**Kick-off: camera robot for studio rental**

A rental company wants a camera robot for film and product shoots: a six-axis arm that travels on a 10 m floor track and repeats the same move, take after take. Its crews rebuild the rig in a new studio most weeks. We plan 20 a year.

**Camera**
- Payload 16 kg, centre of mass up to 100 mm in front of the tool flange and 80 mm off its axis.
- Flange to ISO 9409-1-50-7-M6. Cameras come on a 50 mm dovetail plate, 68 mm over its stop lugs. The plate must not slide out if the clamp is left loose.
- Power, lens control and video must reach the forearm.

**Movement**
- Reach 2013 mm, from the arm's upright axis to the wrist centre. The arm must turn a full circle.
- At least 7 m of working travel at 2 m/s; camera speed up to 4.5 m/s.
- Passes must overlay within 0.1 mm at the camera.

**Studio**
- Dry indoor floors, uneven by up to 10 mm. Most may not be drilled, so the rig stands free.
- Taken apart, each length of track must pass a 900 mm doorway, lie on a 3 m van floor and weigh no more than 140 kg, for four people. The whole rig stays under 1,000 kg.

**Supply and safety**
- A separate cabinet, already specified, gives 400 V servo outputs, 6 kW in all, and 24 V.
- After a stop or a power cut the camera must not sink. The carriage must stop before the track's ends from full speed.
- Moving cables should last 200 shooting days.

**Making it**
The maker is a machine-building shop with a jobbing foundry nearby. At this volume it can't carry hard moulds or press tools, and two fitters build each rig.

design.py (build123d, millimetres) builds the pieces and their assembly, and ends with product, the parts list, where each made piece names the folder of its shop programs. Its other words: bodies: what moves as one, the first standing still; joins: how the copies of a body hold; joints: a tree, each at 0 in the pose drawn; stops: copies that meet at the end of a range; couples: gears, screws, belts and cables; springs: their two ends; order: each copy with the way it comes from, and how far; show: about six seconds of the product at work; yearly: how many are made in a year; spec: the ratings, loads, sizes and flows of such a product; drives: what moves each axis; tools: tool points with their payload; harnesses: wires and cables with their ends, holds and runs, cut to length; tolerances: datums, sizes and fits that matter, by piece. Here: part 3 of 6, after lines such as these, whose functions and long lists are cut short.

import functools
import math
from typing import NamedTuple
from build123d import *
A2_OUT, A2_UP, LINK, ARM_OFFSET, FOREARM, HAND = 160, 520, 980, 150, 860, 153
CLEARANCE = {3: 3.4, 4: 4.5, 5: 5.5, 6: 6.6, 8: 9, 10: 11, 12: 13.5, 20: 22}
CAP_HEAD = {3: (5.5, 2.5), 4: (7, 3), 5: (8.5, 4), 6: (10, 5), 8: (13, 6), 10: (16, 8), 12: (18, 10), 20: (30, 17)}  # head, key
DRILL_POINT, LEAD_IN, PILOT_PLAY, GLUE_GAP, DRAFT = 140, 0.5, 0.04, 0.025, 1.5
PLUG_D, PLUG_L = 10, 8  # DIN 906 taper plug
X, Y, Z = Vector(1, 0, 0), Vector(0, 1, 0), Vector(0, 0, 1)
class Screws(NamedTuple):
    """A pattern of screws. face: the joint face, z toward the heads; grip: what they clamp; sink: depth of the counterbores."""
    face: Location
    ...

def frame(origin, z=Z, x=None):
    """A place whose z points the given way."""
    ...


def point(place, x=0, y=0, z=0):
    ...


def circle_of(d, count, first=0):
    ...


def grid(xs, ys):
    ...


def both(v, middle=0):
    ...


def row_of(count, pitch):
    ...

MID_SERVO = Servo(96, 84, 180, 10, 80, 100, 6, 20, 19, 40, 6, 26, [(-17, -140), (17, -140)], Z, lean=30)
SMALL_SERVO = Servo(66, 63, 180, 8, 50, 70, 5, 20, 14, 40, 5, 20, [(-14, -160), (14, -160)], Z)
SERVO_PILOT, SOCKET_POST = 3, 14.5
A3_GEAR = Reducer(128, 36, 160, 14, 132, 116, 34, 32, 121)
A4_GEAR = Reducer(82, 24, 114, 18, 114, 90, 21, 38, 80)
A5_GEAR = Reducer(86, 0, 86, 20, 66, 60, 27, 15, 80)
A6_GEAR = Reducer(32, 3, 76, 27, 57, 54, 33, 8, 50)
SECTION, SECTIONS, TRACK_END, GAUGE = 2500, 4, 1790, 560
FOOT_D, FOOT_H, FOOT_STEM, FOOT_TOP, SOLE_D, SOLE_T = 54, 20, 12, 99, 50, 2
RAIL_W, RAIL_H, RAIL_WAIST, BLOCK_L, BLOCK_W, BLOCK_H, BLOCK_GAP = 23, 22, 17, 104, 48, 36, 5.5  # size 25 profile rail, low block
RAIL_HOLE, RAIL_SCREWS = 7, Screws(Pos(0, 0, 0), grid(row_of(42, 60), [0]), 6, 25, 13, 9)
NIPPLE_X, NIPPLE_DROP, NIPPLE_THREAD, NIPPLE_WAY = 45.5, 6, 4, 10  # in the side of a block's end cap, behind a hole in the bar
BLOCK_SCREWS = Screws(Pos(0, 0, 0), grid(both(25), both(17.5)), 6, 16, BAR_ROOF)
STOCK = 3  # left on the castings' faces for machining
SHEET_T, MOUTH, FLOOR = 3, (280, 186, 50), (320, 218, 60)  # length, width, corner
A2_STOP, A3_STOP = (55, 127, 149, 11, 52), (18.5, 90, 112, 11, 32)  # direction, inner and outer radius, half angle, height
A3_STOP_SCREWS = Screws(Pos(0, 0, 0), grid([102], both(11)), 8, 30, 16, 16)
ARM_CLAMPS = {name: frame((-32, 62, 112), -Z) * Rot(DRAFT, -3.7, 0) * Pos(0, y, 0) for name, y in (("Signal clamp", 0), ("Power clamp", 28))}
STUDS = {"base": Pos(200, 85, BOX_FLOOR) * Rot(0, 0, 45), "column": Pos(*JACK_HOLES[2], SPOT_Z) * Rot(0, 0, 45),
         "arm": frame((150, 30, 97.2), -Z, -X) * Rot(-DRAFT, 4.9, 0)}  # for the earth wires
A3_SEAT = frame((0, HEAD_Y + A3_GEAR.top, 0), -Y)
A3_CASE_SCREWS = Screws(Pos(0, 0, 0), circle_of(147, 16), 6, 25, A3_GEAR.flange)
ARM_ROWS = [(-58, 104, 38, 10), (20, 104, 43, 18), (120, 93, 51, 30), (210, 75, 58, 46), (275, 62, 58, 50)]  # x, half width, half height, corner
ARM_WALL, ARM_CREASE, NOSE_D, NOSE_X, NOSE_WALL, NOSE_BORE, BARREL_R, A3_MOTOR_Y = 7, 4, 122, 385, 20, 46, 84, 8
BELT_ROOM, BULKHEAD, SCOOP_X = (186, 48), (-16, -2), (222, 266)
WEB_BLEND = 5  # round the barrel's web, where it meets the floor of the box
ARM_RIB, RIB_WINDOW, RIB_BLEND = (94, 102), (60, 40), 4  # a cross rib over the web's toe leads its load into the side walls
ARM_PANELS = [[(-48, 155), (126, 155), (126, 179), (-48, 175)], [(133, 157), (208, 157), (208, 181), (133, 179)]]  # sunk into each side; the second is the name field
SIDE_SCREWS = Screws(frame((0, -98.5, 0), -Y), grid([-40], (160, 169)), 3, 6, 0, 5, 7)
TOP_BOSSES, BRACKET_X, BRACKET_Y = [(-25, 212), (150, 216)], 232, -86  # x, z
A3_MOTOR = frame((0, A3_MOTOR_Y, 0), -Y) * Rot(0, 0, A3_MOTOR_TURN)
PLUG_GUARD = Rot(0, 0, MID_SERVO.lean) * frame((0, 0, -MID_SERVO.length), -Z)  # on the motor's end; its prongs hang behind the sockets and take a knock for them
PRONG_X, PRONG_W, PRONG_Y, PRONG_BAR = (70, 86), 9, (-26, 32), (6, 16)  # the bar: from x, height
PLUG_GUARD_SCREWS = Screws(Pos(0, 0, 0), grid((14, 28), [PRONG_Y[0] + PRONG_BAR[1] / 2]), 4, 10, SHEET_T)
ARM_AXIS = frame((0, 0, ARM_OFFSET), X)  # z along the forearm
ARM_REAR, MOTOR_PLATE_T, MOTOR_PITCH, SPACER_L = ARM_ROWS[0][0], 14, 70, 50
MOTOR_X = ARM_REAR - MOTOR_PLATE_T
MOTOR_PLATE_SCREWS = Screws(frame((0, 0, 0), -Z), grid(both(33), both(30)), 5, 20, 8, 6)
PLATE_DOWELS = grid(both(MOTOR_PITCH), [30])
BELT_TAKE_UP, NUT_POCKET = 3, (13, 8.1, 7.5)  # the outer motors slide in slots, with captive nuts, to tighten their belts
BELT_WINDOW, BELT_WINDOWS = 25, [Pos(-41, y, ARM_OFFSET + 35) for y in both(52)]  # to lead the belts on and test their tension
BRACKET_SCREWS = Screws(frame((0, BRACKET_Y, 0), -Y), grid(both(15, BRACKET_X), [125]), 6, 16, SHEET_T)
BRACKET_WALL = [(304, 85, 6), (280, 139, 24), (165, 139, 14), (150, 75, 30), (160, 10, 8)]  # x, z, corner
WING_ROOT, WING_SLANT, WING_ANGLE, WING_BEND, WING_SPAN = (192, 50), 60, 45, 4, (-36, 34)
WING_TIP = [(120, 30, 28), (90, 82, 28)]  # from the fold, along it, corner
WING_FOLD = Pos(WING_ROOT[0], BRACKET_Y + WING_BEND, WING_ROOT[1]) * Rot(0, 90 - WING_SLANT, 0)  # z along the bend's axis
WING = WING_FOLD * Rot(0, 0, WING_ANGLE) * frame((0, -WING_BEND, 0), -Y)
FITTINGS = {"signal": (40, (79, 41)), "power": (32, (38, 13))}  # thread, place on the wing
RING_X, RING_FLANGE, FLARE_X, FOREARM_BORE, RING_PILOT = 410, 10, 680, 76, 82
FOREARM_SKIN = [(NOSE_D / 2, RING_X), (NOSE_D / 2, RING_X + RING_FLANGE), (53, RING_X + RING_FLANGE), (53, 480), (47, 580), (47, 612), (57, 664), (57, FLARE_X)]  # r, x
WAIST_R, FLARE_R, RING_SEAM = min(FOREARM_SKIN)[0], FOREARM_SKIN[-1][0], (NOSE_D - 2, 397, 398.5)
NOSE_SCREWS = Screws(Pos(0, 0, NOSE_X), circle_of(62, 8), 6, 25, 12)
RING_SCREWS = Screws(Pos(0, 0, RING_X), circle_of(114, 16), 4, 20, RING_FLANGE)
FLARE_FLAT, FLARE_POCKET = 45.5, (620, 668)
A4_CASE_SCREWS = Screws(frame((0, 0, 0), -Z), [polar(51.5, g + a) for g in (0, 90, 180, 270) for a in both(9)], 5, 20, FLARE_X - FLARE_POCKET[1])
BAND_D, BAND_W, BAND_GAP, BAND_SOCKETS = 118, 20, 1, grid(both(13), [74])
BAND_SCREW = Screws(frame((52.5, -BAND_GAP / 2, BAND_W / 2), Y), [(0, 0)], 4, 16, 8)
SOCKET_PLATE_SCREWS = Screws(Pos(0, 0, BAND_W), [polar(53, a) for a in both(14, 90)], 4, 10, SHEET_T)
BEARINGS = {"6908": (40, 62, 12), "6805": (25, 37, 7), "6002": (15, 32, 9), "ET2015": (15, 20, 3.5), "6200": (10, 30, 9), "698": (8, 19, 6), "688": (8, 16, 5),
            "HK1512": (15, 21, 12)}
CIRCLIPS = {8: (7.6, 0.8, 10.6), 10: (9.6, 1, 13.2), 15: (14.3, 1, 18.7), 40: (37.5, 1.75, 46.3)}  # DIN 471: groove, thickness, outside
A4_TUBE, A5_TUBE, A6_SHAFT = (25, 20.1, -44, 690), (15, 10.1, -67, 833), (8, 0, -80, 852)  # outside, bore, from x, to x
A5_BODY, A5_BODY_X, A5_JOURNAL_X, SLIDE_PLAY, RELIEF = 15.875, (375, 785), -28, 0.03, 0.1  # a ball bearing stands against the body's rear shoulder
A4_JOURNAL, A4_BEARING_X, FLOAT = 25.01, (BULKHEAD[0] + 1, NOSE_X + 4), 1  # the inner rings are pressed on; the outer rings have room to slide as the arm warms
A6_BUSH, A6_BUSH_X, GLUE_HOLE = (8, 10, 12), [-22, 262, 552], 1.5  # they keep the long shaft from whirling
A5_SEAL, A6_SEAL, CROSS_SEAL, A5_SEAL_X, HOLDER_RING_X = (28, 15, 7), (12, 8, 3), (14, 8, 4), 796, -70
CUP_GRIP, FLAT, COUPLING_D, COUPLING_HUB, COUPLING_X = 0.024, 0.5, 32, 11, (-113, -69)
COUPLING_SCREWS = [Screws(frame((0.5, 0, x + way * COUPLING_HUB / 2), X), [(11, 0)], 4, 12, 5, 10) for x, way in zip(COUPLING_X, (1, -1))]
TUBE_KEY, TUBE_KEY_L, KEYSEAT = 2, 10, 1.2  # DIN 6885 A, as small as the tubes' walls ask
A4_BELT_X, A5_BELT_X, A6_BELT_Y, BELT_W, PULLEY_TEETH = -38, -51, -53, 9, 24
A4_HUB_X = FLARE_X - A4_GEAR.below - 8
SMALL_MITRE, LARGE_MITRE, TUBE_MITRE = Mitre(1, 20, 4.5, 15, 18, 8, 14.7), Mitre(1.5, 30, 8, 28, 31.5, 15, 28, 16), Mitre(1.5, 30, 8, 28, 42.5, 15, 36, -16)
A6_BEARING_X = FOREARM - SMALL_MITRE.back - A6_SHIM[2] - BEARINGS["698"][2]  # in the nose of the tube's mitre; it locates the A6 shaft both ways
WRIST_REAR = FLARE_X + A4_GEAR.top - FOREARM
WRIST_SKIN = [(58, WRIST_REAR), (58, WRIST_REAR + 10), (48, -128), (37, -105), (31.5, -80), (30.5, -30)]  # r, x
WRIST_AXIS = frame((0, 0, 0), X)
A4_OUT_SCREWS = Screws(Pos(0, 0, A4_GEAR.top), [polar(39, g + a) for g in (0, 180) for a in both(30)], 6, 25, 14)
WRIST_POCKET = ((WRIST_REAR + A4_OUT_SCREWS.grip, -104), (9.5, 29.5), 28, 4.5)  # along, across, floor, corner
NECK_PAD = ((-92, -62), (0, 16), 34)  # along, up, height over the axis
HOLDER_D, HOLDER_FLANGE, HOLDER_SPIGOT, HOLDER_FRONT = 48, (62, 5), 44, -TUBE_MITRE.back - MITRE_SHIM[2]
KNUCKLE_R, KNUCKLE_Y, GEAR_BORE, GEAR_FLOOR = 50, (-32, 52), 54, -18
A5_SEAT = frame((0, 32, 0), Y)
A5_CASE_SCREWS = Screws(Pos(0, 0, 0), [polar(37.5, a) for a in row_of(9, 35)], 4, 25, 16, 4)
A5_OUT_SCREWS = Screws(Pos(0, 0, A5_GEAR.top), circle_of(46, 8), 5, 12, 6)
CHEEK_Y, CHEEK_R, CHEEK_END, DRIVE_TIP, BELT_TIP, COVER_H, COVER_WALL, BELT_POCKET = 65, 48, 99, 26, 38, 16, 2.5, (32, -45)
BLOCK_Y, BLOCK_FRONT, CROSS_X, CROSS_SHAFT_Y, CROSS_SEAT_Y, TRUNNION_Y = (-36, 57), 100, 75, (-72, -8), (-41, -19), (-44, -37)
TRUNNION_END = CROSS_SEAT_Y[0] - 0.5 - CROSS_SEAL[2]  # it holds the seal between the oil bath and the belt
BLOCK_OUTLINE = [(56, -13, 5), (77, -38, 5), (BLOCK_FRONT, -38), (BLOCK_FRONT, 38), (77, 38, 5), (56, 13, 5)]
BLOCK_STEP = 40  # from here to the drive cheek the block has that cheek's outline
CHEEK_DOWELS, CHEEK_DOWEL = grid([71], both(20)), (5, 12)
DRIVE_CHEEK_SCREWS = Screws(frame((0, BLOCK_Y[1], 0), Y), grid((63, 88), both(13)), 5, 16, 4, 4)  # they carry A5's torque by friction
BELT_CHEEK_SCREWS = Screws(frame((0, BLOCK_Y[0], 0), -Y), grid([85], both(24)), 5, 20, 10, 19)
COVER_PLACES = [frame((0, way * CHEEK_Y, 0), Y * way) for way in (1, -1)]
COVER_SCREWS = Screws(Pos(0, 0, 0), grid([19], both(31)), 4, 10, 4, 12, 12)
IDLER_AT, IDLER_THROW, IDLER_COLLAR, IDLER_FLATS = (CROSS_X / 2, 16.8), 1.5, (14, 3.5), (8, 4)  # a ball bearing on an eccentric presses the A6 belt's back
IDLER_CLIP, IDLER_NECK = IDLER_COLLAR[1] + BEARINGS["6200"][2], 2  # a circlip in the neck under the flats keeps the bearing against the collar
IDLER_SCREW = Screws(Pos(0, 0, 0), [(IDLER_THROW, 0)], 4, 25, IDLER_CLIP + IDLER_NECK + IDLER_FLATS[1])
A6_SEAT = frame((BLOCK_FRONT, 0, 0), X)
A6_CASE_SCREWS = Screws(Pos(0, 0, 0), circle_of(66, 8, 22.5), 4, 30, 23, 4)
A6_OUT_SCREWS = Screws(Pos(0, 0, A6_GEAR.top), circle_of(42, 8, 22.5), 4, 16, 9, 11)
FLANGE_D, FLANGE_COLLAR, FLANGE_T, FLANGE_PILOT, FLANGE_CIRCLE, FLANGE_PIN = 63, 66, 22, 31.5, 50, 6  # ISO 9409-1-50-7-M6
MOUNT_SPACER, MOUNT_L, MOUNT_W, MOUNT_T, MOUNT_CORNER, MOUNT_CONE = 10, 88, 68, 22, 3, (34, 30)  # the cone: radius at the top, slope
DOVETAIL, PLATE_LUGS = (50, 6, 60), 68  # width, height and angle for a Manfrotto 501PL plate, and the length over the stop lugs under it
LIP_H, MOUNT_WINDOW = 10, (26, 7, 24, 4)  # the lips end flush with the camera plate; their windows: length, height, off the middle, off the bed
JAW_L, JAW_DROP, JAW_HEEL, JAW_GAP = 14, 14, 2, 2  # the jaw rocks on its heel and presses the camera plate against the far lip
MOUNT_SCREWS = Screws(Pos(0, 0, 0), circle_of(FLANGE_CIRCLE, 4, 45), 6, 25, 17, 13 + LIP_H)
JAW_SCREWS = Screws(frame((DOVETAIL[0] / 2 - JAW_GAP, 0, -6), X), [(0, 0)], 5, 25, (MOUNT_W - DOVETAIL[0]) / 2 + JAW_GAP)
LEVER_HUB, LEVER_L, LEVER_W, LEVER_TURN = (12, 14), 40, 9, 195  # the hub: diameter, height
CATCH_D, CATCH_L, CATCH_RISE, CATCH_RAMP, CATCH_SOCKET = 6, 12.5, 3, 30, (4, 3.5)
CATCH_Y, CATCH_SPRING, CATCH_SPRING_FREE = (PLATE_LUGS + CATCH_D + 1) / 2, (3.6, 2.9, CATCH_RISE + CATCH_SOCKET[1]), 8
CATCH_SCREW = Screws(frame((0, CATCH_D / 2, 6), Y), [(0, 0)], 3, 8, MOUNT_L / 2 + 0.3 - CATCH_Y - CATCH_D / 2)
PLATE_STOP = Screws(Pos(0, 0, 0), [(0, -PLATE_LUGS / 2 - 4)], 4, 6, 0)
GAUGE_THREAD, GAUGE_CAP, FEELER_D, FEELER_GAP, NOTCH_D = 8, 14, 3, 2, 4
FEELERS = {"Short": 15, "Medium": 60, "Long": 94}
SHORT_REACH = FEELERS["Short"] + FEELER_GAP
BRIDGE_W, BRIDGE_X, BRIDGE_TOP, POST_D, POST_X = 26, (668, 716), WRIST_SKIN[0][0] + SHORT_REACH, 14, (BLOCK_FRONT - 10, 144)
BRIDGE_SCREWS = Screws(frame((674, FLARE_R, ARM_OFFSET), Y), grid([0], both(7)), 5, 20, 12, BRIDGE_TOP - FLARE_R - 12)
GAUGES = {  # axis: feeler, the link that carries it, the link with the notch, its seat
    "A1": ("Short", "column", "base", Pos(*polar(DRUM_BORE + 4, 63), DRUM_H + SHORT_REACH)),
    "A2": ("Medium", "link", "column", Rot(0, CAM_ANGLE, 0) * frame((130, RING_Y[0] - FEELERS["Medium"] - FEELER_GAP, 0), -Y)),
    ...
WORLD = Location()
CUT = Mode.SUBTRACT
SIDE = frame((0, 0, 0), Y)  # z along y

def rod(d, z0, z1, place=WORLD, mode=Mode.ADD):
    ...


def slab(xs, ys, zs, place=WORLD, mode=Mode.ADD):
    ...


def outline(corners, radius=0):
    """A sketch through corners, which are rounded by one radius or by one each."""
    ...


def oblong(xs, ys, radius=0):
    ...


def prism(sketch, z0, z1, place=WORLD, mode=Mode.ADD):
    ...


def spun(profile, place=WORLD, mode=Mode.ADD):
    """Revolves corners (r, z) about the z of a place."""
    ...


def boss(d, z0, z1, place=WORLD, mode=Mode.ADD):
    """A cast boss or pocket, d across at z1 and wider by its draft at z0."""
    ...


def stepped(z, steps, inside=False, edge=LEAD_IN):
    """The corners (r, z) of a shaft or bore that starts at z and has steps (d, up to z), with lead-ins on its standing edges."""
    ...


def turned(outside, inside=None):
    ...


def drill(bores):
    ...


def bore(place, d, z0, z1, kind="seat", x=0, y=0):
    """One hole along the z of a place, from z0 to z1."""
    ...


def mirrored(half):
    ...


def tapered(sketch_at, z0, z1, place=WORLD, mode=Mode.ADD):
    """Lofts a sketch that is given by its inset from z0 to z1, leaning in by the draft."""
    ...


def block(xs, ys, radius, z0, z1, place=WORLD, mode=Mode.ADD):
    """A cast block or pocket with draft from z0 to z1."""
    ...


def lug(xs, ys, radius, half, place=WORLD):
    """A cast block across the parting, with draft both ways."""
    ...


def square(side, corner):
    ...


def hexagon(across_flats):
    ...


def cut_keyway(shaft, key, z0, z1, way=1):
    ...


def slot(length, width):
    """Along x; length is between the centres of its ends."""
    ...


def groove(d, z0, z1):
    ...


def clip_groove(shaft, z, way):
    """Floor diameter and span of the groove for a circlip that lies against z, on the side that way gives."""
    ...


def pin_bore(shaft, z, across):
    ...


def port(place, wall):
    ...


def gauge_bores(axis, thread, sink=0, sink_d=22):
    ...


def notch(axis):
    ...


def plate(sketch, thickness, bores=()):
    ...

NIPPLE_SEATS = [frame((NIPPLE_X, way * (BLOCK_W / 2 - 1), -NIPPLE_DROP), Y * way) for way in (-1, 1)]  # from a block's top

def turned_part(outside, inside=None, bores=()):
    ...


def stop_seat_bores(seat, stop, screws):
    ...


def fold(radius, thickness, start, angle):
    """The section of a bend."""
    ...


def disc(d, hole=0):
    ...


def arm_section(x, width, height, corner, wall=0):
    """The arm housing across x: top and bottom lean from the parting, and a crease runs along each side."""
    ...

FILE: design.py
def arm_half(web):
    """The box on one side of the parting, and the barrel's web on that side, blended into its floor."""
    with BuildPart() as half:
        loft([arm_section(*row) for row in ARM_ROWS])
        split(bisect_by=Plane.XZ, keep=Keep.TOP if web > 0 else Keep.BOTTOM)
        tapered(lambda e: outline([(-62 + e, 30 + e), (60 - e, 30 + e), (110 - 2 * e, 118 - e), (-44 + e, 118 - e)]), 0, web, Plane.XZ.location)
        fillet(half.edges(Select.NEW), WEB_BLEND)
    return half.part

@functools.cache
def arm_skin():
    face, nose = point(A3_SEAT).Y - STOCK, NOSE_D / 2
    with BuildPart() as panels:
        for corners in ARM_PANELS:
            prism(outline(corners, 4), *both(120), Plane.XZ.location)
        loft([arm_section(*row, 2) for row in ARM_ROWS], mode=CUT)
    with BuildPart() as skin:
        add([arm_half(web) for web in (62, -5)])
        add(panels.part, mode=CUT)
        spun([(0, 268), (nose - 4, 268), (nose + 2.5, 272), (nose + 2.5, 284), (nose, 288), (nose, 292), (nose + 1.5, 294), (nose + 1.5, 300), (nose, 302), (nose, NOSE_X), (0, NOSE_X)], ARM_AXIS)
        spun([(0, face), (BARREL_R - 2, face), (BARREL_R, 0), (BARREL_R - 0.3, A3_MOTOR_Y + STOCK, 5), (0, A3_MOTOR_Y + STOCK)], SIDE)
        block((70, A3_STOP[2] + 4), both(24), 6, 0, -face, Plane.XZ.location * Rot(0, 0, A3_STOP[0]))
        boss(16, 0, face, Pos(notch("A3")[0].at.X, 0, notch("A3")[0].at.Z) * SIDE)
        block(both(28, BRACKET_X), (110, 138), 6, 40, STOCK - BRACKET_Y, Plane.XZ.location)
        for x, z in TOP_BOSSES:
            lug(both(12, x), (z - 30, z + 2), 3, 12, Plane.XZ.location)
        for way in (1, -1):
            tapered(lambda e: outline([(SCOOP_X[0] + e, 171 + e, 6), (SCOOP_X[1] - e, 171 + e, 6), (SCOOP_X[1] - 22 - e, 225), (SCOOP_X[0] + e, 225)]),
                    way * 80, way * 30, Plane.XZ.location, CUT)
    return skin.part


@functools.cache
def arm_room():
    inside = NOSE_D / 2 - ARM_WALL
    with BuildPart() as room:
        prism(oblong(both(BELT_ROOM[0] / 2), both(BELT_ROOM[1] / 2), 16), ARM_REAR - 10, BULKHEAD[0], ARM_AXIS)
        loft([arm_section(*row, ARM_WALL) for row in [(BULKHEAD[1], 104, 41, 16), *ARM_ROWS[1:4]]])
        prism(disc(2 * ARM_ROWS[0][1]) - slot(*RIB_WINDOW), *ARM_RIB, ARM_AXIS, CUT)
        fillet(room.edges(Select.NEW), RIB_BLEND)
        spun([(0, -20), (14, -20), (14, 200), (28, 200), (28, 274), (inside, 286, 5), (inside, NOSE_X - NOSE_WALL, 5), (20, NOSE_X - NOSE_WALL), (20, NOSE_X + 10), (0, NOSE_X + 10)], ARM_AXIS)
    return room.part


@functools.cache
def elbow_room():
    with BuildPart() as room:
        spun([(0, -80), (A3_GEAR.pilot / 2 - STOCK, -80), (A3_GEAR.pilot / 2 - STOCK - 2, -10, 6), (37, -10), (37, A3_MOTOR_Y + STOCK + 1), (0, A3_MOTOR_Y + STOCK + 1)], SIDE)
    return room.part


REAR_SHOULDER = A4_BEARING_X[0] + BEARINGS["6805"][2] + FLOAT
TOP_SCREWS = [Screws(Pos(x, 0, z), [(0, 0)], 10, 16, 0) for x, z in TOP_BOSSES]  # the rear one shuts the way to the A4 pulley's set screw
ARM_BORES = bore(A3_SEAT, A3_GEAR.pilot, 0, -A3_GEAR.below - 2) + A3_CASE_SCREWS.at(A3_SEAT).tapped() + stop_seat_bores(A3_SEAT, A3_STOP, A3_STOP_SCREWS)
ARM_BORES += bore(A3_MOTOR, MID_SERVO.pilot, 0, 19) + MID_SERVO.screws().at(A3_MOTOR).tapped() + BRACKET_SCREWS.tapped()
ARM_BORES += MOTOR_PLATE_SCREWS.at(ARM_AXIS * Pos(0, 0, ARM_REAR)).tapped() + bore(ARM_AXIS, BEARINGS["6805"][1], BULKHEAD[0], REAR_SHOULDER)
ARM_BORES += bore(ARM_AXIS, 34, REAR_SHOULDER, BULKHEAD[1], "through") + bore(ARM_AXIS, NOSE_BORE, NOSE_X, NOSE_X - NOSE_WALL) + NOSE_SCREWS.at(ARM_AXIS).tapped()
ARM_BORES += [b for x, y in PLATE_DOWELS for b in bore(ARM_AXIS, CHEEK_DOWEL[0], ARM_REAR, ARM_REAR + CHEEK_DOWEL[1] / 2, x=x, y=y)]
STUD_TAPS = [b for p in ARM_CLAMPS.values() for b in bore(p, 8, 1, -15, "nut")] + bore(STUDS["arm"], 8, 1, -10, "nut")
ARM_BORES += TOP_SCREWS[0].tapped(38) + TOP_SCREWS[1].tapped(22) + SIDE_SCREWS.bores(SIDE_SCREWS.sink, SIDE_SCREWS.sink_d, SIDE_SCREWS.sink, "flat") + SIDE_SCREWS.tapped(12)
ARM_BORES += [b for p in BELT_WINDOWS for b in bore(p, BELT_WINDOW + 5, 5, 0, "flat") + bore(p, BELT_WINDOW, 0, -11, "fine")] + notch("A3")


def bracket_seat():
    return oblong(both(35, BRACKET_X), (105, 143), 8)


def make_arm_housing():
    with BuildPart() as part:
        add(arm_skin())
        add([arm_room(), elbow_room()], mode=CUT)
        slab((-90, 120), both(90), (0, 10), A3_SEAT, CUT)
        rod(2 * BARREL_R + 4, -10, 0, A3_MOTOR, CUT)
        prism(bracket_seat(), 0, 10, BRACKET_SCREWS.face, CUT)
        for x, z in TOP_BOSSES:
            slab(both(14, x), both(14), (z, z + 5), mode=CUT)
        drill(ARM_BORES + STUD_TAPS)
    return part.part


def fitting_seat(name):
    return WING * Pos(*FITTINGS[name][1], SHEET_T)


def fitting_holes():
    return [Pos(*spot) * disc(d + 0.5) for d, spot in FITTINGS.values()]


def wing_root():
    """The ends (x, z) of the wall's edge along the fold."""
    rise = (BRACKET_WALL[0][1] - WING_ROOT[1]) / math.sin(math.radians(WING_SLANT))
    return [(p.X, p.Z) for p in (point(WING_FOLD, z=t) for t in (WING_SPAN[0], rise))]


def make_elbow_bracket():
    with BuildPart() as part:
        prism(outline([*wing_root(), *BRACKET_WALL]), 0, SHEET_T, BRACKET_SCREWS.face)
        prism(fold(WING_BEND, SHEET_T, -90, WING_ANGLE), *WING_SPAN, WING_FOLD)
        prism(outline([*grid([0], WING_SPAN[::-1]), *WING_TIP]) - fitting_holes(), 0, SHEET_T, WING)
        drill(BRACKET_SCREWS.clear())
    return part.part


PLUG_GUARD_TAPS = PLUG_GUARD_SCREWS.at(PLUG_GUARD).tapped()


def make_plug_guard():
    (top, tip), (start, height) = PRONG_Y, PRONG_BAR
    prongs = [(x + way * PRONG_W / 2, y, r) for x in PRONG_X[::-1] for way, y, r in ((1, top + height, 3), (1, tip, 4), (-1, tip, 4), (-1, top + height, 3))]
    corners = [(start, top, 4), (prongs[0][0], top, 10), *prongs[1:], (start, top + height, 4)]
    return plate(outline(corners), SHEET_T, PLUG_GUARD_SCREWS.clear())


MOTOR_PLATE_BORES = MOTOR_PLATE_SCREWS.at(Pos(0, 0, MOTOR_PLATE_T)).clear()
MOTOR_PLATE_BORES += [b for x, y in PLATE_DOWELS for b in bore(WORLD, CHEEK_DOWEL[0] + 0.05, 0, MOTOR_PLATE_T, x=x, y=y)]
MOTOR_PLATE_BORES += bore(WORLD, SMALL_SERVO.pilot, 0, MOTOR_PLATE_T) + SMALL_SERVO.screws().tapped(MOTOR_PLATE_T)
MOTOR_NUTS = [Pos(middle + x, y, 0) for middle in both(MOTOR_PITCH) for x, y in SMALL_SERVO.screws().spots]


def motor_slots():
    """The slots of the outer motors' pilots, and those of their screws."""
    return [Pos(x, 0) * slot(BELT_TAKE_UP, SMALL_SERVO.pilot) for x in both(MOTOR_PITCH)], [p * slot(BELT_TAKE_UP, CLEARANCE[SMALL_SERVO.screw]) for p in MOTOR_NUTS]


def nut_pockets():
    return [p * oblong(both(NUT_POCKET[0] / 2), both(NUT_POCKET[1] / 2), 2.1) for p in MOTOR_NUTS]


def motor_plate_outline():
    return oblong(both(ARM_ROWS[0][1]), both(ARM_ROWS[0][2]), 10)


def make_motor_plate():
    with BuildPart() as part:
        prism(motor_plate_outline(), 0, MOTOR_PLATE_T)
        for sketch in sum(motor_slots(), []):
            prism(sketch, 0, MOTOR_PLATE_T, mode=CUT)
        for pocket in nut_pockets():
            prism(pocket, MOTOR_PLATE_T - NUT_POCKET[2], MOTOR_PLATE_T, mode=CUT)
        drill(MOTOR_PLATE_BORES)
    return part.part


SPACER_BORES = bore(WORLD, SMALL_SERVO.pilot, 0, SERVO_PILOT + 1) + bore(WORLD, 40, SERVO_PILOT + 1, SPACER_L + SERVO_PILOT, "through")
SPACER_BORES += SMALL_SERVO.screws().bores(0, CLEARANCE[SMALL_SERVO.screw], SPACER_L, "through")
SPACER_WINDOW = frame((-SMALL_SERVO.side / 2, -COUPLING_SCREWS[0].spots[0][0], point(COUPLING_SCREWS[0].face).Z - MOTOR_X + SPACER_L), -X)  # over the coupling's rear screw
SPACER_BORES += bore(SPACER_WINDOW, PLUG_D, 0, -22, "fine")


def make_motor_spacer():
    with BuildPart() as part:
        prism(square(SMALL_SERVO.side, 6), 0, SPACER_L)
        rod(SMALL_SERVO.pilot - 2 * PILOT_PLAY, SPACER_L, SPACER_L + SERVO_PILOT)
        drill(SPACER_BORES)
    return part.part


FOREARM_RING = (stepped(NOSE_X - 5, [(NOSE_BORE - PILOT_PLAY, NOSE_X), (NOSE_D, RING_X), (RING_PILOT - PILOT_PLAY, RING_X + 4)]),
                stepped(NOSE_X - 5, [(34, A4_BEARING_X[1] - FLOAT), (BEARINGS["6805"][1], NOSE_X + NOSE_SCREWS.grip), (FOREARM_BORE, RING_X + 4)], True))
FOREARM_TUBE = FOREARM_SKIN, stepped(RING_X, [(RING_PILOT, RING_X + 5), (FOREARM_BORE, FLARE_X - A4_GEAR.below - 1), (A4_GEAR.pilot, FLARE_X)], True)
FOREARM_BORES = RING_SCREWS.clear() + A4_CASE_SCREWS.at(Pos(0, 0, FLARE_X)).clear()
FOREARM_PLACE = ARM_AXIS * Rot(0, 0, 45)
BRIDGE_TAPS = BRIDGE_SCREWS.at(FOREARM_PLACE.inverse()).tapped()


def make_forearm_ring():
    with BuildPart() as part:
        turned(*FOREARM_RING)
        groove(*RING_SEAM)
        drill(NOSE_SCREWS.clear() + RING_SCREWS.tapped())
    return part.part


def make_forearm():
    with BuildPart() as part:
        turned(*FOREARM_TUBE)
        for angle in range(0, 360, 90):
            slab((FLARE_FLAT, 60), both(40), FLARE_POCKET, Rot(0, 0, angle), CUT)
        drill(FOREARM_BORES + BRIDGE_TAPS)
    return part.part


BRIDGE_BORES = [b._replace(depth=b.depth + 1) if b.kind == "through" else b for b in BRIDGE_SCREWS.clear()] + gauge_bores("A4", SHORT_REACH - FEELER_GAP)


def bridge_outline():
    return oblong((0, BRIDGE_TOP), both(BRIDGE_W / 2), 2) - disc(2 * FLARE_R)


def make_gauge_bridge():
    """It sits on the forearm's flare and carries the A4 gauge over the reducer to the wrist's rim."""
    with BuildPart() as part:
        prism(bridge_outline(), *BRIDGE_X, ARM_AXIS)
        slab((0, BRIDGE_TOP - FEELERS["Short"]), both(BRIDGE_W), (FLARE_X, BRIDGE_X[1]), ARM_AXIS, CUT)
        drill(BRIDGE_BORES)
    return part.part


BAND_BORES = BAND_SCREW.clear() + BAND_SCREW.at(Rot(0, 0, 180)).tapped() + SOCKET_PLATE_SCREWS.tapped()


def band_outline():
    return disc(BAND_D, 2 * WAIST_R) & oblong(both(BAND_D), (BAND_GAP / 2, BAND_D))


def band_notch():
    return oblong((-4.5, 20), both(4.5), 4.3)


def make_band_half():
    with BuildPart() as part:
        prism(band_outline(), 0, BAND_W)
        prism(band_notch(), BAND_SCREW.grip, BAND_D, BAND_SCREW.face, CUT)
        drill(BAND_BORES)
    return part.part


def make_socket_plate():
    holes = [b for x, y in BAND_SOCKETS for b in bore(WORLD, 12.3, SHEET_T, 0, "through", x, y)]
    return plate(oblong(both(26), (42, 88), 6) - disc(2 * WAIST_R + 1), SHEET_T, SOCKET_PLATE_SCREWS._replace(face=WORLD).clear() + holes)


# ================================================================ drive shafts
def shaft(profile, flats=(), keys=(), grooves=(), bores=()):
    """Flats for set screws look toward +x, and keyseats away from them."""
    r = round(profile[0][1][0], 1)
    with BuildPart() as part:
        turned(*profile)
        for z in flats:
            slab((r - FLAT, r + 1), both(r), both(3, z), mode=CUT)
        for z in keys:
            prism(slot(TUBE_KEY_L - TUBE_KEY, TUBE_KEY), 0, TUBE_KEY, key_seat(2 * r, z), CUT)
        for sizes in grooves:
            groove(*sizes)
        drill(bores)
    return part.part


def key_seat(d, z):
    return frame((KEYSEAT - d / 2, 0, z), -X, Z)


PULLEY_SET = 10.5  # from a pulley's belt to its set screw, which only keeps it in place on its key
A4_HUBS, A5_HUBS = (A4_BELT_X + PULLEY_SET, A4_HUB_X), (A5_BELT_X - PULLEY_SET, FOREARM - TUBE_MITRE.fixing)
A5_KEYS, A5_BEARING_X, STEADY_X = (A5_HUBS[0] + 4, A5_HUBS[1]), FOREARM + HOLDER_FRONT - BEARINGS["6002"][2], A5_BODY_X[0] - BEARINGS["ET2015"][2]
CUP_SEAT = BEARINGS["HK1512"][1] - CUP_GRIP, (A4_TUBE[2], A4_TUBE[2] + BEARINGS["HK1512"][2])
A5_STEPS = [(A5_TUBE[0], A5_JOURNAL_X), (A5_TUBE[0] - RELIEF, STEADY_X - 1), (A5_TUBE[0], A5_BODY_X[0]), (A5_BODY, A5_BODY_X[1]), (A5_TUBE[0], A5_TUBE[3])]
A4_STEPS = [step for x in A4_BEARING_X for step in ((A4_TUBE[0] - SLIDE_PLAY, x - 1), (A4_JOURNAL, x + BEARINGS["6805"][2] + 1))] + [(A4_TUBE[0] - SLIDE_PLAY, A4_TUBE[3])]
A4_PROFILE = stepped(A4_TUBE[2], A4_STEPS, edge=0.3), stepped(A4_TUBE[2], [(CUP_SEAT[0], CUP_SEAT[1][1]), (A4_TUBE[1], A4_TUBE[3])], True, 0.3)
A5_PROFILE = stepped(A5_TUBE[2], A5_STEPS, edge=0.3), stepped(A5_TUBE[2], [(A5_TUBE[1], A5_TUBE[3] - A6_SEAL[2]), (A6_SEAL[0], A5_TUBE[3])], True, 0.3)
A6_PROFILE = stepped(A6_SHAFT[2], [(A6_SHAFT[0], A6_SHAFT[3])], edge=0.3), None
CROSS_STEPS = [(8, CROSS_SEAT_Y[0] + 5), (10, CROSS_SEAT_Y[1] - 5), (8, CROSS_SHAFT_Y[1])]
CROSS_PROFILE = stepped(CROSS_SHAFT_Y[0], CROSS_STEPS, edge=0.3), None
A5_GROOVE, A6_GROOVE = clip_groove(A5_TUBE[0], A5_BEARING_X, -1), clip_groove(A6_SHAFT[0], A6_BEARING_X, -1)
GLUE_HOLES = [b for x in A6_BUSH_X for b in bore(frame((0, 0, x + A6_BUSH[2] / 2), X), GLUE_HOLE, A5_BODY / 2, A5_TUBE[1] / 2 - 0.5, "through")]  # each shows its bush
STEADY_HOLES = [b for way in (X, -X)  # a metered drop of retaining compound through each beds the steady bearing's outer ring, with the tubes upright
                for b in bore(frame((0, 0, STEADY_X + BEARINGS["ET2015"][2] / 2), way), GLUE_HOLE, A4_TUBE[0] / 2 + 0.2, A4_TUBE[1] / 2 - 0.5, "through")]
A6_PIN_BORE = pin_bore(A6_SHAFT[0], FOREARM - SMALL_MITRE.fixing, A6_SHAFT[0])
CROSS_PIN_BORES = [b for z in (A6_BELT_Y - PULLEY_SET - 4, -SMALL_MITRE.fixing) for b in pin_bore(A6_SHAFT[0], z, A6_SHAFT[0])]


def make_a4_tube():
    return shaft(A4_PROFILE, A4_HUBS, A4_HUBS, bores=STEADY_HOLES)


def make_a5_tube():
    return shaft(A5_PROFILE, A5_HUBS[:1], A5_KEYS, [A5_GROOVE], GLUE_HOLES)


def make_a6_shaft():
    return shaft(A6_PROFILE, grooves=[A6_GROOVE], bores=A6_PIN_BORE)


def make_cross_shaft():
    return shaft(CROSS_PROFILE, bores=CROSS_PIN_BORES)


IDLER_ECCENTRIC = stepped(0, [IDLER_COLLAR, (BEARINGS["6200"][0], IDLER_SCREW.grip)], edge=0.3), None
IDLER_GROOVE = clip_groove(BEARINGS["6200"][0], IDLER_CLIP, 1)


def make_idler_eccentric():
    """A spanner on its flats turns it about its screw, which then clamps it."""
    with BuildPart() as part:
        turned(*IDLER_ECCENTRIC)
        groove(*IDLER_GROOVE)
        for way in (1, -1):
            slab(both(IDLER_FLATS[0]), (way * IDLER_FLATS[0] / 2, way * IDLER_FLATS[0]), (IDLER_SCREW.grip - IDLER_FLATS[1], IDLER_SCREW.grip), mode=CUT)
        drill(IDLER_SCREW.clear())
    return part.part


HOLDER_GROOVE = HOLDER_D - 3.2, *both(1.4, HOLDER_RING_X)
PINION_HOLDER = (stepped(WRIST_REAR - 3, [(HOLDER_SPIGOT - PILOT_PLAY, WRIST_REAR), (HOLDER_FLANGE[0], WRIST_REAR + HOLDER_FLANGE[1]), (HOLDER_D - PILOT_PLAY, HOLDER_FRONT)]),
                 stepped(WRIST_REAR - 3, [(A5_SEAL[0], HOLDER_FRONT - BEARINGS["6002"][2]), (BEARINGS["6002"][1], HOLDER_FRONT)], True))


def make_pinion_holder():
    return shaft(PINION_HOLDER, grooves=[HOLDER_GROOVE])


# ================================================================ wrist
@functools.cache
def wrist_skin():
    corners = [(x, r) for r, x in WRIST_SKIN]
    with BuildPart() as skin:
        with BuildSketch(Plane.XZ):
            with BuildLine():
                Spline(*corners[1:])
                Polyline(corners[-1], (corners[-1][0], 0), (WRIST_REAR, 0), *corners[:2])
            make_face()
        revolve(axis=Axis.X)
        spun([(0, KNUCKLE_Y[0]), (KNUCKLE_R - 0.9, KNUCKLE_Y[0], 8), (KNUCKLE_R, 0), (KNUCKLE_R - 1.4, KNUCKLE_Y[1]), (0, KNUCKLE_Y[1])], SIDE)
        boss(33, KNUCKLE_Y[0] + 1, TRUNNION_END - 2, SIDE)
        block(*NECK_PAD[:2], 3, 20, NECK_PAD[2], Plane.XZ.location)
    return skin.part


@functools.cache
def wrist_room():
    with BuildPart() as room:
        rod(HOLDER_D - 2 * STOCK, WRIST_REAR - 10, 0, WRIST_AXIS)
        rod(GEAR_BORE - 2 * STOCK, GEAR_FLOOR - 4, KNUCKLE_Y[1], SIDE)
        rod(A5_GEAR.pilot - 2 * STOCK, point(A5_SEAT).Y + STOCK, KNUCKLE_Y[1] + 1, SIDE)
        slab(both(22), (-30, GEAR_FLOOR + 2), both(30), mode=CUT)
        slab((0, 30), (-30, GEAR_FLOOR + 2), both(30), mode=CUT)
    return room.part


def wrist_pockets():
    along, across, _, corner = WRIST_POCKET
    return [oblong(along, sorted(way * v for v in across), corner) for way in (1, -1)]


WRIST_BORES = bore(WRIST_AXIS, HOLDER_FLANGE[0] + 1, WRIST_REAR, WRIST_REAR + HOLDER_FLANGE[1], "flat") + bore(WRIST_AXIS, HOLDER_D, WRIST_REAR + HOLDER_FLANGE[1], -14)
WRIST_BORES += A4_OUT_SCREWS._replace(face=WRIST_AXIS * Pos(0, 0, WRIST_REAR)).bores(0, CLEARANCE[6], A4_OUT_SCREWS.grip, "through", 1)
WRIST_BORES += bore(A5_SEAT, A5_GEAR.pilot, A5_GEAR.flange, 0) + bore(SIDE, GEAR_BORE, point(A5_SEAT).Y, GEAR_FLOOR, "flat") + A5_CASE_SCREWS.at(A5_SEAT).tapped()
WRIST_BORES += bore(SIDE, BEARINGS["688"][1], GEAR_FLOOR, CROSS_SEAT_Y[0]) + bore(SIDE, CROSS_SEAL[0], TRUNNION_END, CROSS_SEAT_Y[0] + 1) + notch("A4") + notch("A5")
WRIST_PORT, BLOCK_PORT = frame((KNUCKLE_R, 0, 0), X), Pos(88, 0, BLOCK_OUTLINE[3][1])  # for oil and grease
WRIST_PORT_BORES = port(WRIST_PORT, KNUCKLE_R - GEAR_BORE / 2 + 1)


def make_wrist_body():
    with BuildPart() as part:
        add(wrist_skin())
        add(wrist_room(), mode=CUT)
        rod(60, TRUNNION_END - 5, TRUNNION_END, SIDE, CUT)
        prism(disc(60, BEARINGS["6805"][0]), TRUNNION_END, TRUNNION_Y[1], SIDE, CUT)
        prism(disc(60, 28), TRUNNION_Y[1], KNUCKLE_Y[0] - 1, SIDE, CUT)
        for pocket in wrist_pockets():
            for way in (1, -1):
                prism(pocket, way * WRIST_POCKET[2], way * 60, SIDE, CUT)
        drill(WRIST_BORES + WRIST_PORT_BORES)
    return part.part


def cheek_outline(half_tip, inset=0):
    r, tip, end = CHEEK_R - inset, half_tip - inset, CHEEK_END - inset
    return outline([(-r - 4, -r, 40 - inset), (35, -r, 150), (end, -tip, 26 - inset), (end, tip, 26 - inset), (35, r, 150), (-r - 4, r, 40 - inset)])


def dowel_bores(y, way, play=0):
    return [b for x, z in CHEEK_DOWELS for b in bore(SIDE, CHEEK_DOWEL[0] + play, y, y + way * (8 if play else CHEEK_DOWEL[1] / 2), x=x, y=z)]


DRIVE_CHEEK_BORES = bore(SIDE, A5_GEAR.output, BLOCK_Y[1], BLOCK_Y[1] + 2) + A5_OUT_SCREWS.at(A5_SEAT).clear() + DRIVE_CHEEK_SCREWS.clear()
DRIVE_CHEEK_BORES += COVER_SCREWS.at(COVER_PLACES[0]).tapped(CHEEK_Y - BLOCK_Y[1]) + dowel_bores(BLOCK_Y[1], 1, 0.05)
BELT_CHEEK_BORES = bore(SIDE, BEARINGS["6805"][1], BLOCK_Y[0], TRUNNION_Y[0] - 0.5) + BELT_CHEEK_SCREWS.clear() + COVER_SCREWS.at(COVER_PLACES[1]).tapped()
BELT_CHEEK_BORES += dowel_bores(BLOCK_Y[0], -1, 0.05) + bore(SIDE, 14, BLOCK_Y[0], BELT_POCKET[1], "through", CROSS_X) + bore(SIDE, BELT_POCKET[0], TRUNNION_Y[0] - 0.5, BELT_POCKET[1], "through")


def belt_pocket():
    return Pos(CROSS_X / 2, 0) * slot(CROSS_X, BELT_POCKET[0]) + Pos(*IDLER_AT) * disc(BEARINGS["6200"][1] + 4 * IDLER_THROW + 1)


def make_drive_cheek():
    with BuildPart() as part:
        prism(cheek_outline(DRIVE_TIP), BLOCK_Y[1], CHEEK_Y, SIDE)
        drill(DRIVE_CHEEK_BORES)
    return part.part


def make_belt_cheek():
    with BuildPart() as part:
        prism(cheek_outline(BELT_TIP), -CHEEK_Y, BLOCK_Y[0], SIDE)
        prism(belt_pocket(), -CHEEK_Y, BELT_POCKET[1], SIDE, CUT)
        drill(BELT_CHEEK_BORES)
    return part.part


BLOCK_BORES = bore(SIDE, 24, BLOCK_Y[1], GEAR_FLOOR, "flat", CROSS_X) + bore(SIDE, BEARINGS["688"][1], GEAR_FLOOR, BLOCK_Y[0], x=CROSS_X)
BLOCK_BORES += bore(A6_SEAT, A6_GEAR.pilot, 0, CROSS_X + 4 - BLOCK_FRONT) + A6_CASE_SCREWS.at(A6_SEAT).tapped() + DRIVE_CHEEK_SCREWS.tapped() + BELT_CHEEK_SCREWS.tapped()
BLOCK_BORES += dowel_bores(BLOCK_Y[1], -1) + dowel_bores(BLOCK_Y[0], 1) + port(BLOCK_PORT, 24)
POST = frame((0, point(GAUGES["A6"][3]).Y - 4, 0), X)
BLOCK_BORES += bore(POST, POST_D, BLOCK_FRONT, POST_X[0])
IDLER = SIDE * Pos(*IDLER_AT, BELT_POCKET[1]) * Rot(180, 0, 0)
BELT_CHEEK_BORES += IDLER_SCREW.at(IDLER).tapped(BLOCK_Y[0] - BELT_POCKET[1]) + gauge_bores("A5", 13, 16)
BELT_CHEEK_BORES += bore(SIDE, BEARINGS["688"][1], BLOCK_Y[0], CROSS_SEAT_Y[0], x=CROSS_X)


def make_hand_block():
    with BuildPart() as part:
        prism(outline(BLOCK_OUTLINE), *BLOCK_Y, SIDE)
        prism(square(3 * BLOCK_FRONT, 0) - cheek_outline(DRIVE_TIP), BLOCK_STEP, BLOCK_Y[1], SIDE, CUT)
        drill(BLOCK_BORES)
    return part.part


GAUGE_POST, POST_SEAT = (stepped(POST_X[0], [(POST_D + 0.04, POST_X[1])]), None), POST.inverse() * GAUGES["A6"][3]
POST_BORES = bore(POST_SEAT, GAUGE_THREAD, 0, -12, "nut")


def make_gauge_post():
    with BuildPart() as part:
        turned(*GAUGE_POST)
        slab(both(10), both(10), (0, POST_D), POST_SEAT, CUT)
        drill(POST_BORES)
    return part.part

def cover_skin(half_tip, wall=0):
    """The pillow of a wrist cover, with a ridge along its middle."""
    with BuildPart() as skin:
        loft([Pos(0, 0, z) * cheek_outline(half_tip, inset + 1.4 * wall) for z, inset in ((0, 0), (5, 1), (10, 5), (COVER_H, 14))])
        prism(outline([(-60, -1), (60, -1), (60, 4 - wall), (0, COVER_H - 0.5 - wall, 20), (-60, 4 - wall)]), -70, 120, Plane.YZ.location, Mode.INTERSECT)
    return skin.part


def cover(half_tip):
    with BuildPart() as room:
        add(cover_skin(half_tip, COVER_WALL))
        for x, y in COVER_SCREWS.spots:
            rod(COVER_SCREWS.sink_d + 4, 0, COVER_H, Pos(x, y, 0), CUT)
    with BuildPart() as part:
        add(cover_skin(half_tip))
        add(room.part, mode=CUT)
        drill(COVER_SCREWS.clear())
    return part.part


def make_drive_cover():
    return cover(DRIVE_TIP)


def make_wrist_cover():
    return cover(BELT_TIP)


TOOL_FLANGE = (stepped(-FLANGE_T, [(FLANGE_COLLAR, 8 - FLANGE_T), (FLANGE_D, 0)]),
               stepped(-FLANGE_T, [(A6_GEAR.output, 2 - FLANGE_T), (24, -6), (FLANGE_PILOT, 0)], True))
FLANGE_OUT = Pos(0, 0, BLOCK_FRONT - HAND)
FLANGE_BORES = A6_OUT_SCREWS.at(FLANGE_OUT).clear() + MOUNT_SCREWS._replace(spots=circle_of(FLANGE_CIRCLE, 8)[1:]).tapped() + bore(WORLD, FLANGE_PIN, 0, -6, x=FLANGE_CIRCLE / 2)


def make_tool_flange():
    return turned_part(*TOOL_FLANGE, FLANGE_BORES + notch("A6"))


CAMERA_SPACER = stepped(-5, [(FLANGE_PILOT - PILOT_PLAY, 0), (FLANGE_D - PILOT_PLAY, MOUNT_SPACER)]), stepped(-5, [(20, MOUNT_SPACER)], True)
CAMERA_SPACER_BORES = MOUNT_SCREWS.bores(MOUNT_SPACER, CLEARANCE[6], MOUNT_SPACER, "through") + bore(WORLD, FLANGE_PIN + 0.2, MOUNT_SPACER, 0, "through", FLANGE_CIRCLE / 2)
MOUNT_Z = (MOUNT_SPACER - 2, MOUNT_SPACER - 2 + MOUNT_T)
MOUNT_BORES = bore(WORLD, FLANGE_D, MOUNT_Z[0], MOUNT_SPACER) + bore(WORLD, FLANGE_PIN + 0.2, MOUNT_SPACER, MOUNT_SPACER + 6, "flat", FLANGE_CIRCLE / 2)
MOUNT_BORES += MOUNT_SCREWS._replace(face=Pos(0, 0, MOUNT_SPACER), grip=MOUNT_SCREWS.grip - MOUNT_SPACER).clear() + JAW_SCREWS.at(Pos(0, 0, MOUNT_Z[1])).tapped()
CATCH = Pos(0, CATCH_Y, MOUNT_Z[1] + CATCH_RISE - CATCH_L)
MOUNT_BORES += bore(WORLD, CATCH_D, MOUNT_Z[1], MOUNT_Z[1] - CATCH_L, y=CATCH_Y) + PLATE_STOP.at(Pos(0, 0, MOUNT_Z[1])).tapped()
UNDERCUT = DOVETAIL[1] / math.tan(math.radians(DOVETAIL[2]))


def make_camera_spacer():
    return turned_part(*CAMERA_SPACER, CAMERA_SPACER_BORES)


def lip_outline(way):
    inner = DOVETAIL[0] / 2 - UNDERCUT
    return outline([(way * x, z) for x, z in ((DOVETAIL[0] / 2, 0), (MOUNT_W / 2, 0), (MOUNT_W / 2, LIP_H), (inner, LIP_H), (inner, DOVETAIL[1]))])


def jaw_recess(drop):
    return oblong(both(JAW_L / 2 + 0.2), (MOUNT_Z[1] - drop, MOUNT_Z[1] + LIP_H + 6), 3.2)


JAW_RECESSES = [(JAW_DROP + 3.5, (MOUNT_W - DOVETAIL[0]) / 2), (JAW_DROP - JAW_HEEL, JAW_SCREWS.grip)]  # below the plate's bed, depth


def mount_windows():
    length, height, off, down = MOUNT_WINDOW
    return [Pos(y, MOUNT_Z[1] + down) * slot(length - height, height) for y in both(off)]


def catch_slot():
    """In the frame of the catch's screw, which rests at its upper end."""
    return Pos(0, CATCH_RISE / 2 + 0.2) * Rot(0, 0, 90) * slot(CATCH_RISE, CLEARANCE[CATCH_SCREW.d])


def mount_outline():
    return oblong(both(MOUNT_W / 2), both(MOUNT_L / 2), MOUNT_CORNER)


def mount_shoulder(r):
    """How far the cone has fallen at a radius."""
    return (r - MOUNT_CONE[0]) * math.tan(math.radians(MOUNT_CONE[1]))


def make_camera_mount():
    with BuildPart() as part:
        slab(both(MOUNT_W / 2), both(MOUNT_L / 2), MOUNT_Z)
        for way in (1, -1):
            prism(lip_outline(way), *both(MOUNT_L / 2), Pos(0, 0, MOUNT_Z[1]) * Plane.XZ.location)
        prism(mount_outline(), 0, 2 * MOUNT_Z[1], mode=Mode.INTERSECT)
        spun([(MOUNT_CONE[0], 0), (MOUNT_W, 0), (MOUNT_W, mount_shoulder(MOUNT_W))], Pos(0, 0, MOUNT_Z[0]), CUT)
        slab((0, MOUNT_W), both(JAW_L / 2 + 0.2), (0, LIP_H), Pos(0, 0, MOUNT_Z[1]), CUT)
        for drop, depth in JAW_RECESSES:
            prism(jaw_recess(drop), MOUNT_W / 2 - depth, MOUNT_W / 2, Plane.YZ.location, CUT)
        for window in mount_windows():
            prism(window, *both(MOUNT_W), Plane.YZ.location, CUT)
        prism(catch_slot(), -1, CATCH_D, CATCH * CATCH_SCREW.face, CUT)
        drill(MOUNT_BORES)
    return part.part


CATCH_PROFILE = stepped(0, [(CATCH_D - 0.05, CATCH_L)], edge=0.2), None


def catch_ramp():
    """The line (y, z) of the ramp, which meets the bed on the side where the plate comes in."""
    slant = math.tan(math.radians(CATCH_RAMP))
    return [(y, CATCH_L - CATCH_RISE + slant * (CATCH_D / 2 - 0.3 - y)) for y in both(CATCH_D)]


def make_safety_catch():
    """A thumb on its screw draws it down to let the plate out."""
    with BuildPart() as part:
        turned(*CATCH_PROFILE)
        prism(outline([*catch_ramp(), (CATCH_D, 2 * CATCH_L)]), *both(CATCH_D), Plane.YZ.location, CUT)
        drill(bore(WORLD, CATCH_SOCKET[0], 0, CATCH_SOCKET[1], "flat") + CATCH_SCREW.tapped(CATCH_D))
    return part.part


def make_catch_spring():
    return plate(disc(*CATCH_SPRING[:2]), CATCH_SPRING[2])


def jaw_outline():
    inner, outer = DOVETAIL[0] / 2, MOUNT_W / 2
    return outline([(outer, -JAW_DROP, 1), (outer, LIP_H, 1), (inner - UNDERCUT, LIP_H, 1), (inner - UNDERCUT, DOVETAIL[1], 0.5), (inner, 0, 6.5), (inner, -JAW_DROP)])


def make_dovetail_wedge():
    with BuildPart() as part:
        prism(jaw_outline(), *both(JAW_L / 2), Plane.XZ.location)
        drill(JAW_SCREWS.clear())
    return part.part


# ================================================================ bought parts
def make_cap_screw(d, length):
    head, key = CAP_HEAD[d]
    with BuildPart() as part:
        spun([(0, -length), (d / 2 - 0.5, -length), (d / 2, 0.5 - length), (d / 2, 0), (head / 2, 0), (head / 2, 0.9 * d), (head / 2 - 0.1 * d, d), (0, d)])
        prism(hexagon(key), 0.45 * d, d, mode=CUT)
    return part.part


def make_button_screw(d, length):
    with BuildPart() as part:
        spun([(0, -length), (d / 2 - 0.5, -length), (d / 2, 0.5 - length), (d / 2, 0), (0.95 * d, 0), (0.95 * d, 0.1 * d), (0.75 * d, 0.35 * d), (0.4 * d, 0.55 * d), (0, 0.55 * d)])
        prism(hexagon(0.6 * d), 0.15 * d, d, mode=CUT)
    return part.part


def make_clamp_lever():
    """Its hub bears on z = 0; the handle lifts on a spline, to be set at any angle."""
    d, height = LEVER_HUB
    with BuildPart() as part:
        turned(stepped(-JAW_SCREWS.length, [(JAW_SCREWS.d, 0), (d, height)]))
        prism(outline([(0, height - 8), (LEVER_L, height - 1), (LEVER_L, height + 4), (0, height - 1)]), *both(LEVER_W / 2), Plane.XZ.location)
        fillet(part.edges().group_by(Axis.X)[-1], 2)
    return part.part


def make_set_screw(d, length):
    with BuildPart() as part:
        spun([(0, -length), (d / 2 - 0.45, -length), (d / 2, 0.45 - length), (d / 2, 0), (0, 0)])
        prism(hexagon(d / 2), -0.4 * length, 0, mode=CUT)
    return part.part


def make_nut(d, across_flats, height):
    return plate(hexagon(across_flats) - disc(d), height)


def make_dowel(d, length):
    return turned_part(stepped(0, [(d, length)]))


def make_ring(d, hole, width):
    return plate(disc(d, hole), width)


def make_bearing_ring(size, outer):
    hole, d, width = BEARINGS[size]
    split = hole + 0.32 * (d - hole) + 0.1 * outer
    low, high = both(width / 6 + 0.02 * outer, width / 2)
    race = [(split / 2 + rib, z) for rib, z in ((0, 0), (0, low), (0.6, low), (0.6, high), (0, high), (0, width))]
    seat = grid([(d - GLUE_GAP if outer else hole) / 2], (0, width))
    return turned_part(seat, race) if outer else turned_part(race, seat)


def make_needle_bearing(size):
    hole, d, width = BEARINGS[size]
    return make_ring(d, hole + 0.04, width)


def make_bush(hole, d, length):
    return make_ring(d, hole + 0.06, length)


def make_circlip(shaft):  # its lugs are left off
    hole, thickness, d = CIRCLIPS[shaft]
    return plate(disc(d, hole) - oblong(both(hole / 8), (-d, 0)), thickness)


def make_spring_pin(d, length):
    return plate(disc(d, 0.6 * d) - oblong(both(0.15), (-d, 0)), length)


def make_tube_key():
    return plate(slot(TUBE_KEY_L - TUBE_KEY, TUBE_KEY - 0.02), TUBE_KEY)


def make_grease_nipple():
    with BuildPart() as part:
        rod(NIPPLE_THREAD, -4, 0)
        prism(hexagon(6), 0, 3)
        drill(bore(WORLD, NIPPLE_THREAD, 3, 1, "notch"))
    return part.part


def make_blanking_plug():
    with BuildPart() as part:
        turned(stepped(-7, [(BELT_WINDOW, 0), (BELT_WINDOW + 3, 3)]))
        slab(both(8), both(1), (1, 3), mode=CUT)
    return part.part


COUPLING_TAPS = [b for clamp in COUPLING_SCREWS for b in clamp.bores(-1, clamp.d, 13, "nut")]


def make_coupling():
    """Two slit clamp hubs and a bellows; the rear hub also takes the motor's key."""
    (rear, front), r = COUPLING_X, COUPLING_D / 2
    folds = [(r - 1 - 3 * (k % 2 == 0), (rear + front) / 2 + z) for k, z in enumerate(row_of(11, (front - rear - 2 * COUPLING_HUB) / 10))]
    with BuildPart() as part:
        turned([(r, rear), (r, folds[0][1]), *folds, (r, folds[-1][1]), (r, front)],
               stepped(rear, [(SMALL_SERVO.shaft, rear + COUPLING_HUB), (COUPLING_D - 11, front - COUPLING_HUB), (A6_SHAFT[0], front)], True))
        cut_keyway(SMALL_SERVO.shaft, SMALL_SERVO.key, rear, rear + COUPLING_HUB)
        for clamp in COUPLING_SCREWS:
            slab((0, r), both(COUPLING_HUB / 2), (-1, 0), clamp.face, CUT)
            drill(clamp.clear())
        drill(COUPLING_TAPS)
    return part.part


def make_o_ring(bore_d):
    with BuildPart() as part:
        Torus(bore_d / 2 - 0.6, 1)
    return part.part


def make_foot():
    with BuildPart() as part:
        r = FOOT_D / 2
        spun([(0, SOLE_T), (r, SOLE_T), (r, 5), (12, FOOT_H - 2), (9, FOOT_H), (FOOT_STEM / 2, FOOT_H), (FOOT_STEM / 2, FOOT_TOP - 1), (FOOT_STEM / 2 - 1, FOOT_TOP), (0, FOOT_TOP)])
        prism(hexagon(14), FOOT_H, FOOT_H + 7)
    return part.part


def rail_outline(play=0):
    w, waist = RAIL_W / 2 + play, RAIL_WAIST / 2 + play
    return outline(mirrored([(w, 0), (w, 7), (waist, 10), (waist, 13), (w, 16), (w, RAIL_H - 2), (w - 2, RAIL_H + play)]))


def make_rail(start=-SECTION / 2, end=SECTION / 2):
    with BuildPart() as part:
        prism(rail_outline(), start, end, Plane.YZ.location)
        drill([b._replace(d=max(b.d, RAIL_HOLE)) for b in RAIL_SCREWS.clear() if start < b.at.X < end])
    return part.part


BLOCK_TAPS = BLOCK_SCREWS.at(Pos(0, 0, BLOCK_H)).tapped() + [b for p in NIPPLE_SEATS for b in bore(Pos(0, 0, BLOCK_H) * p, NIPPLE_THREAD, 0, -6, "tap")]
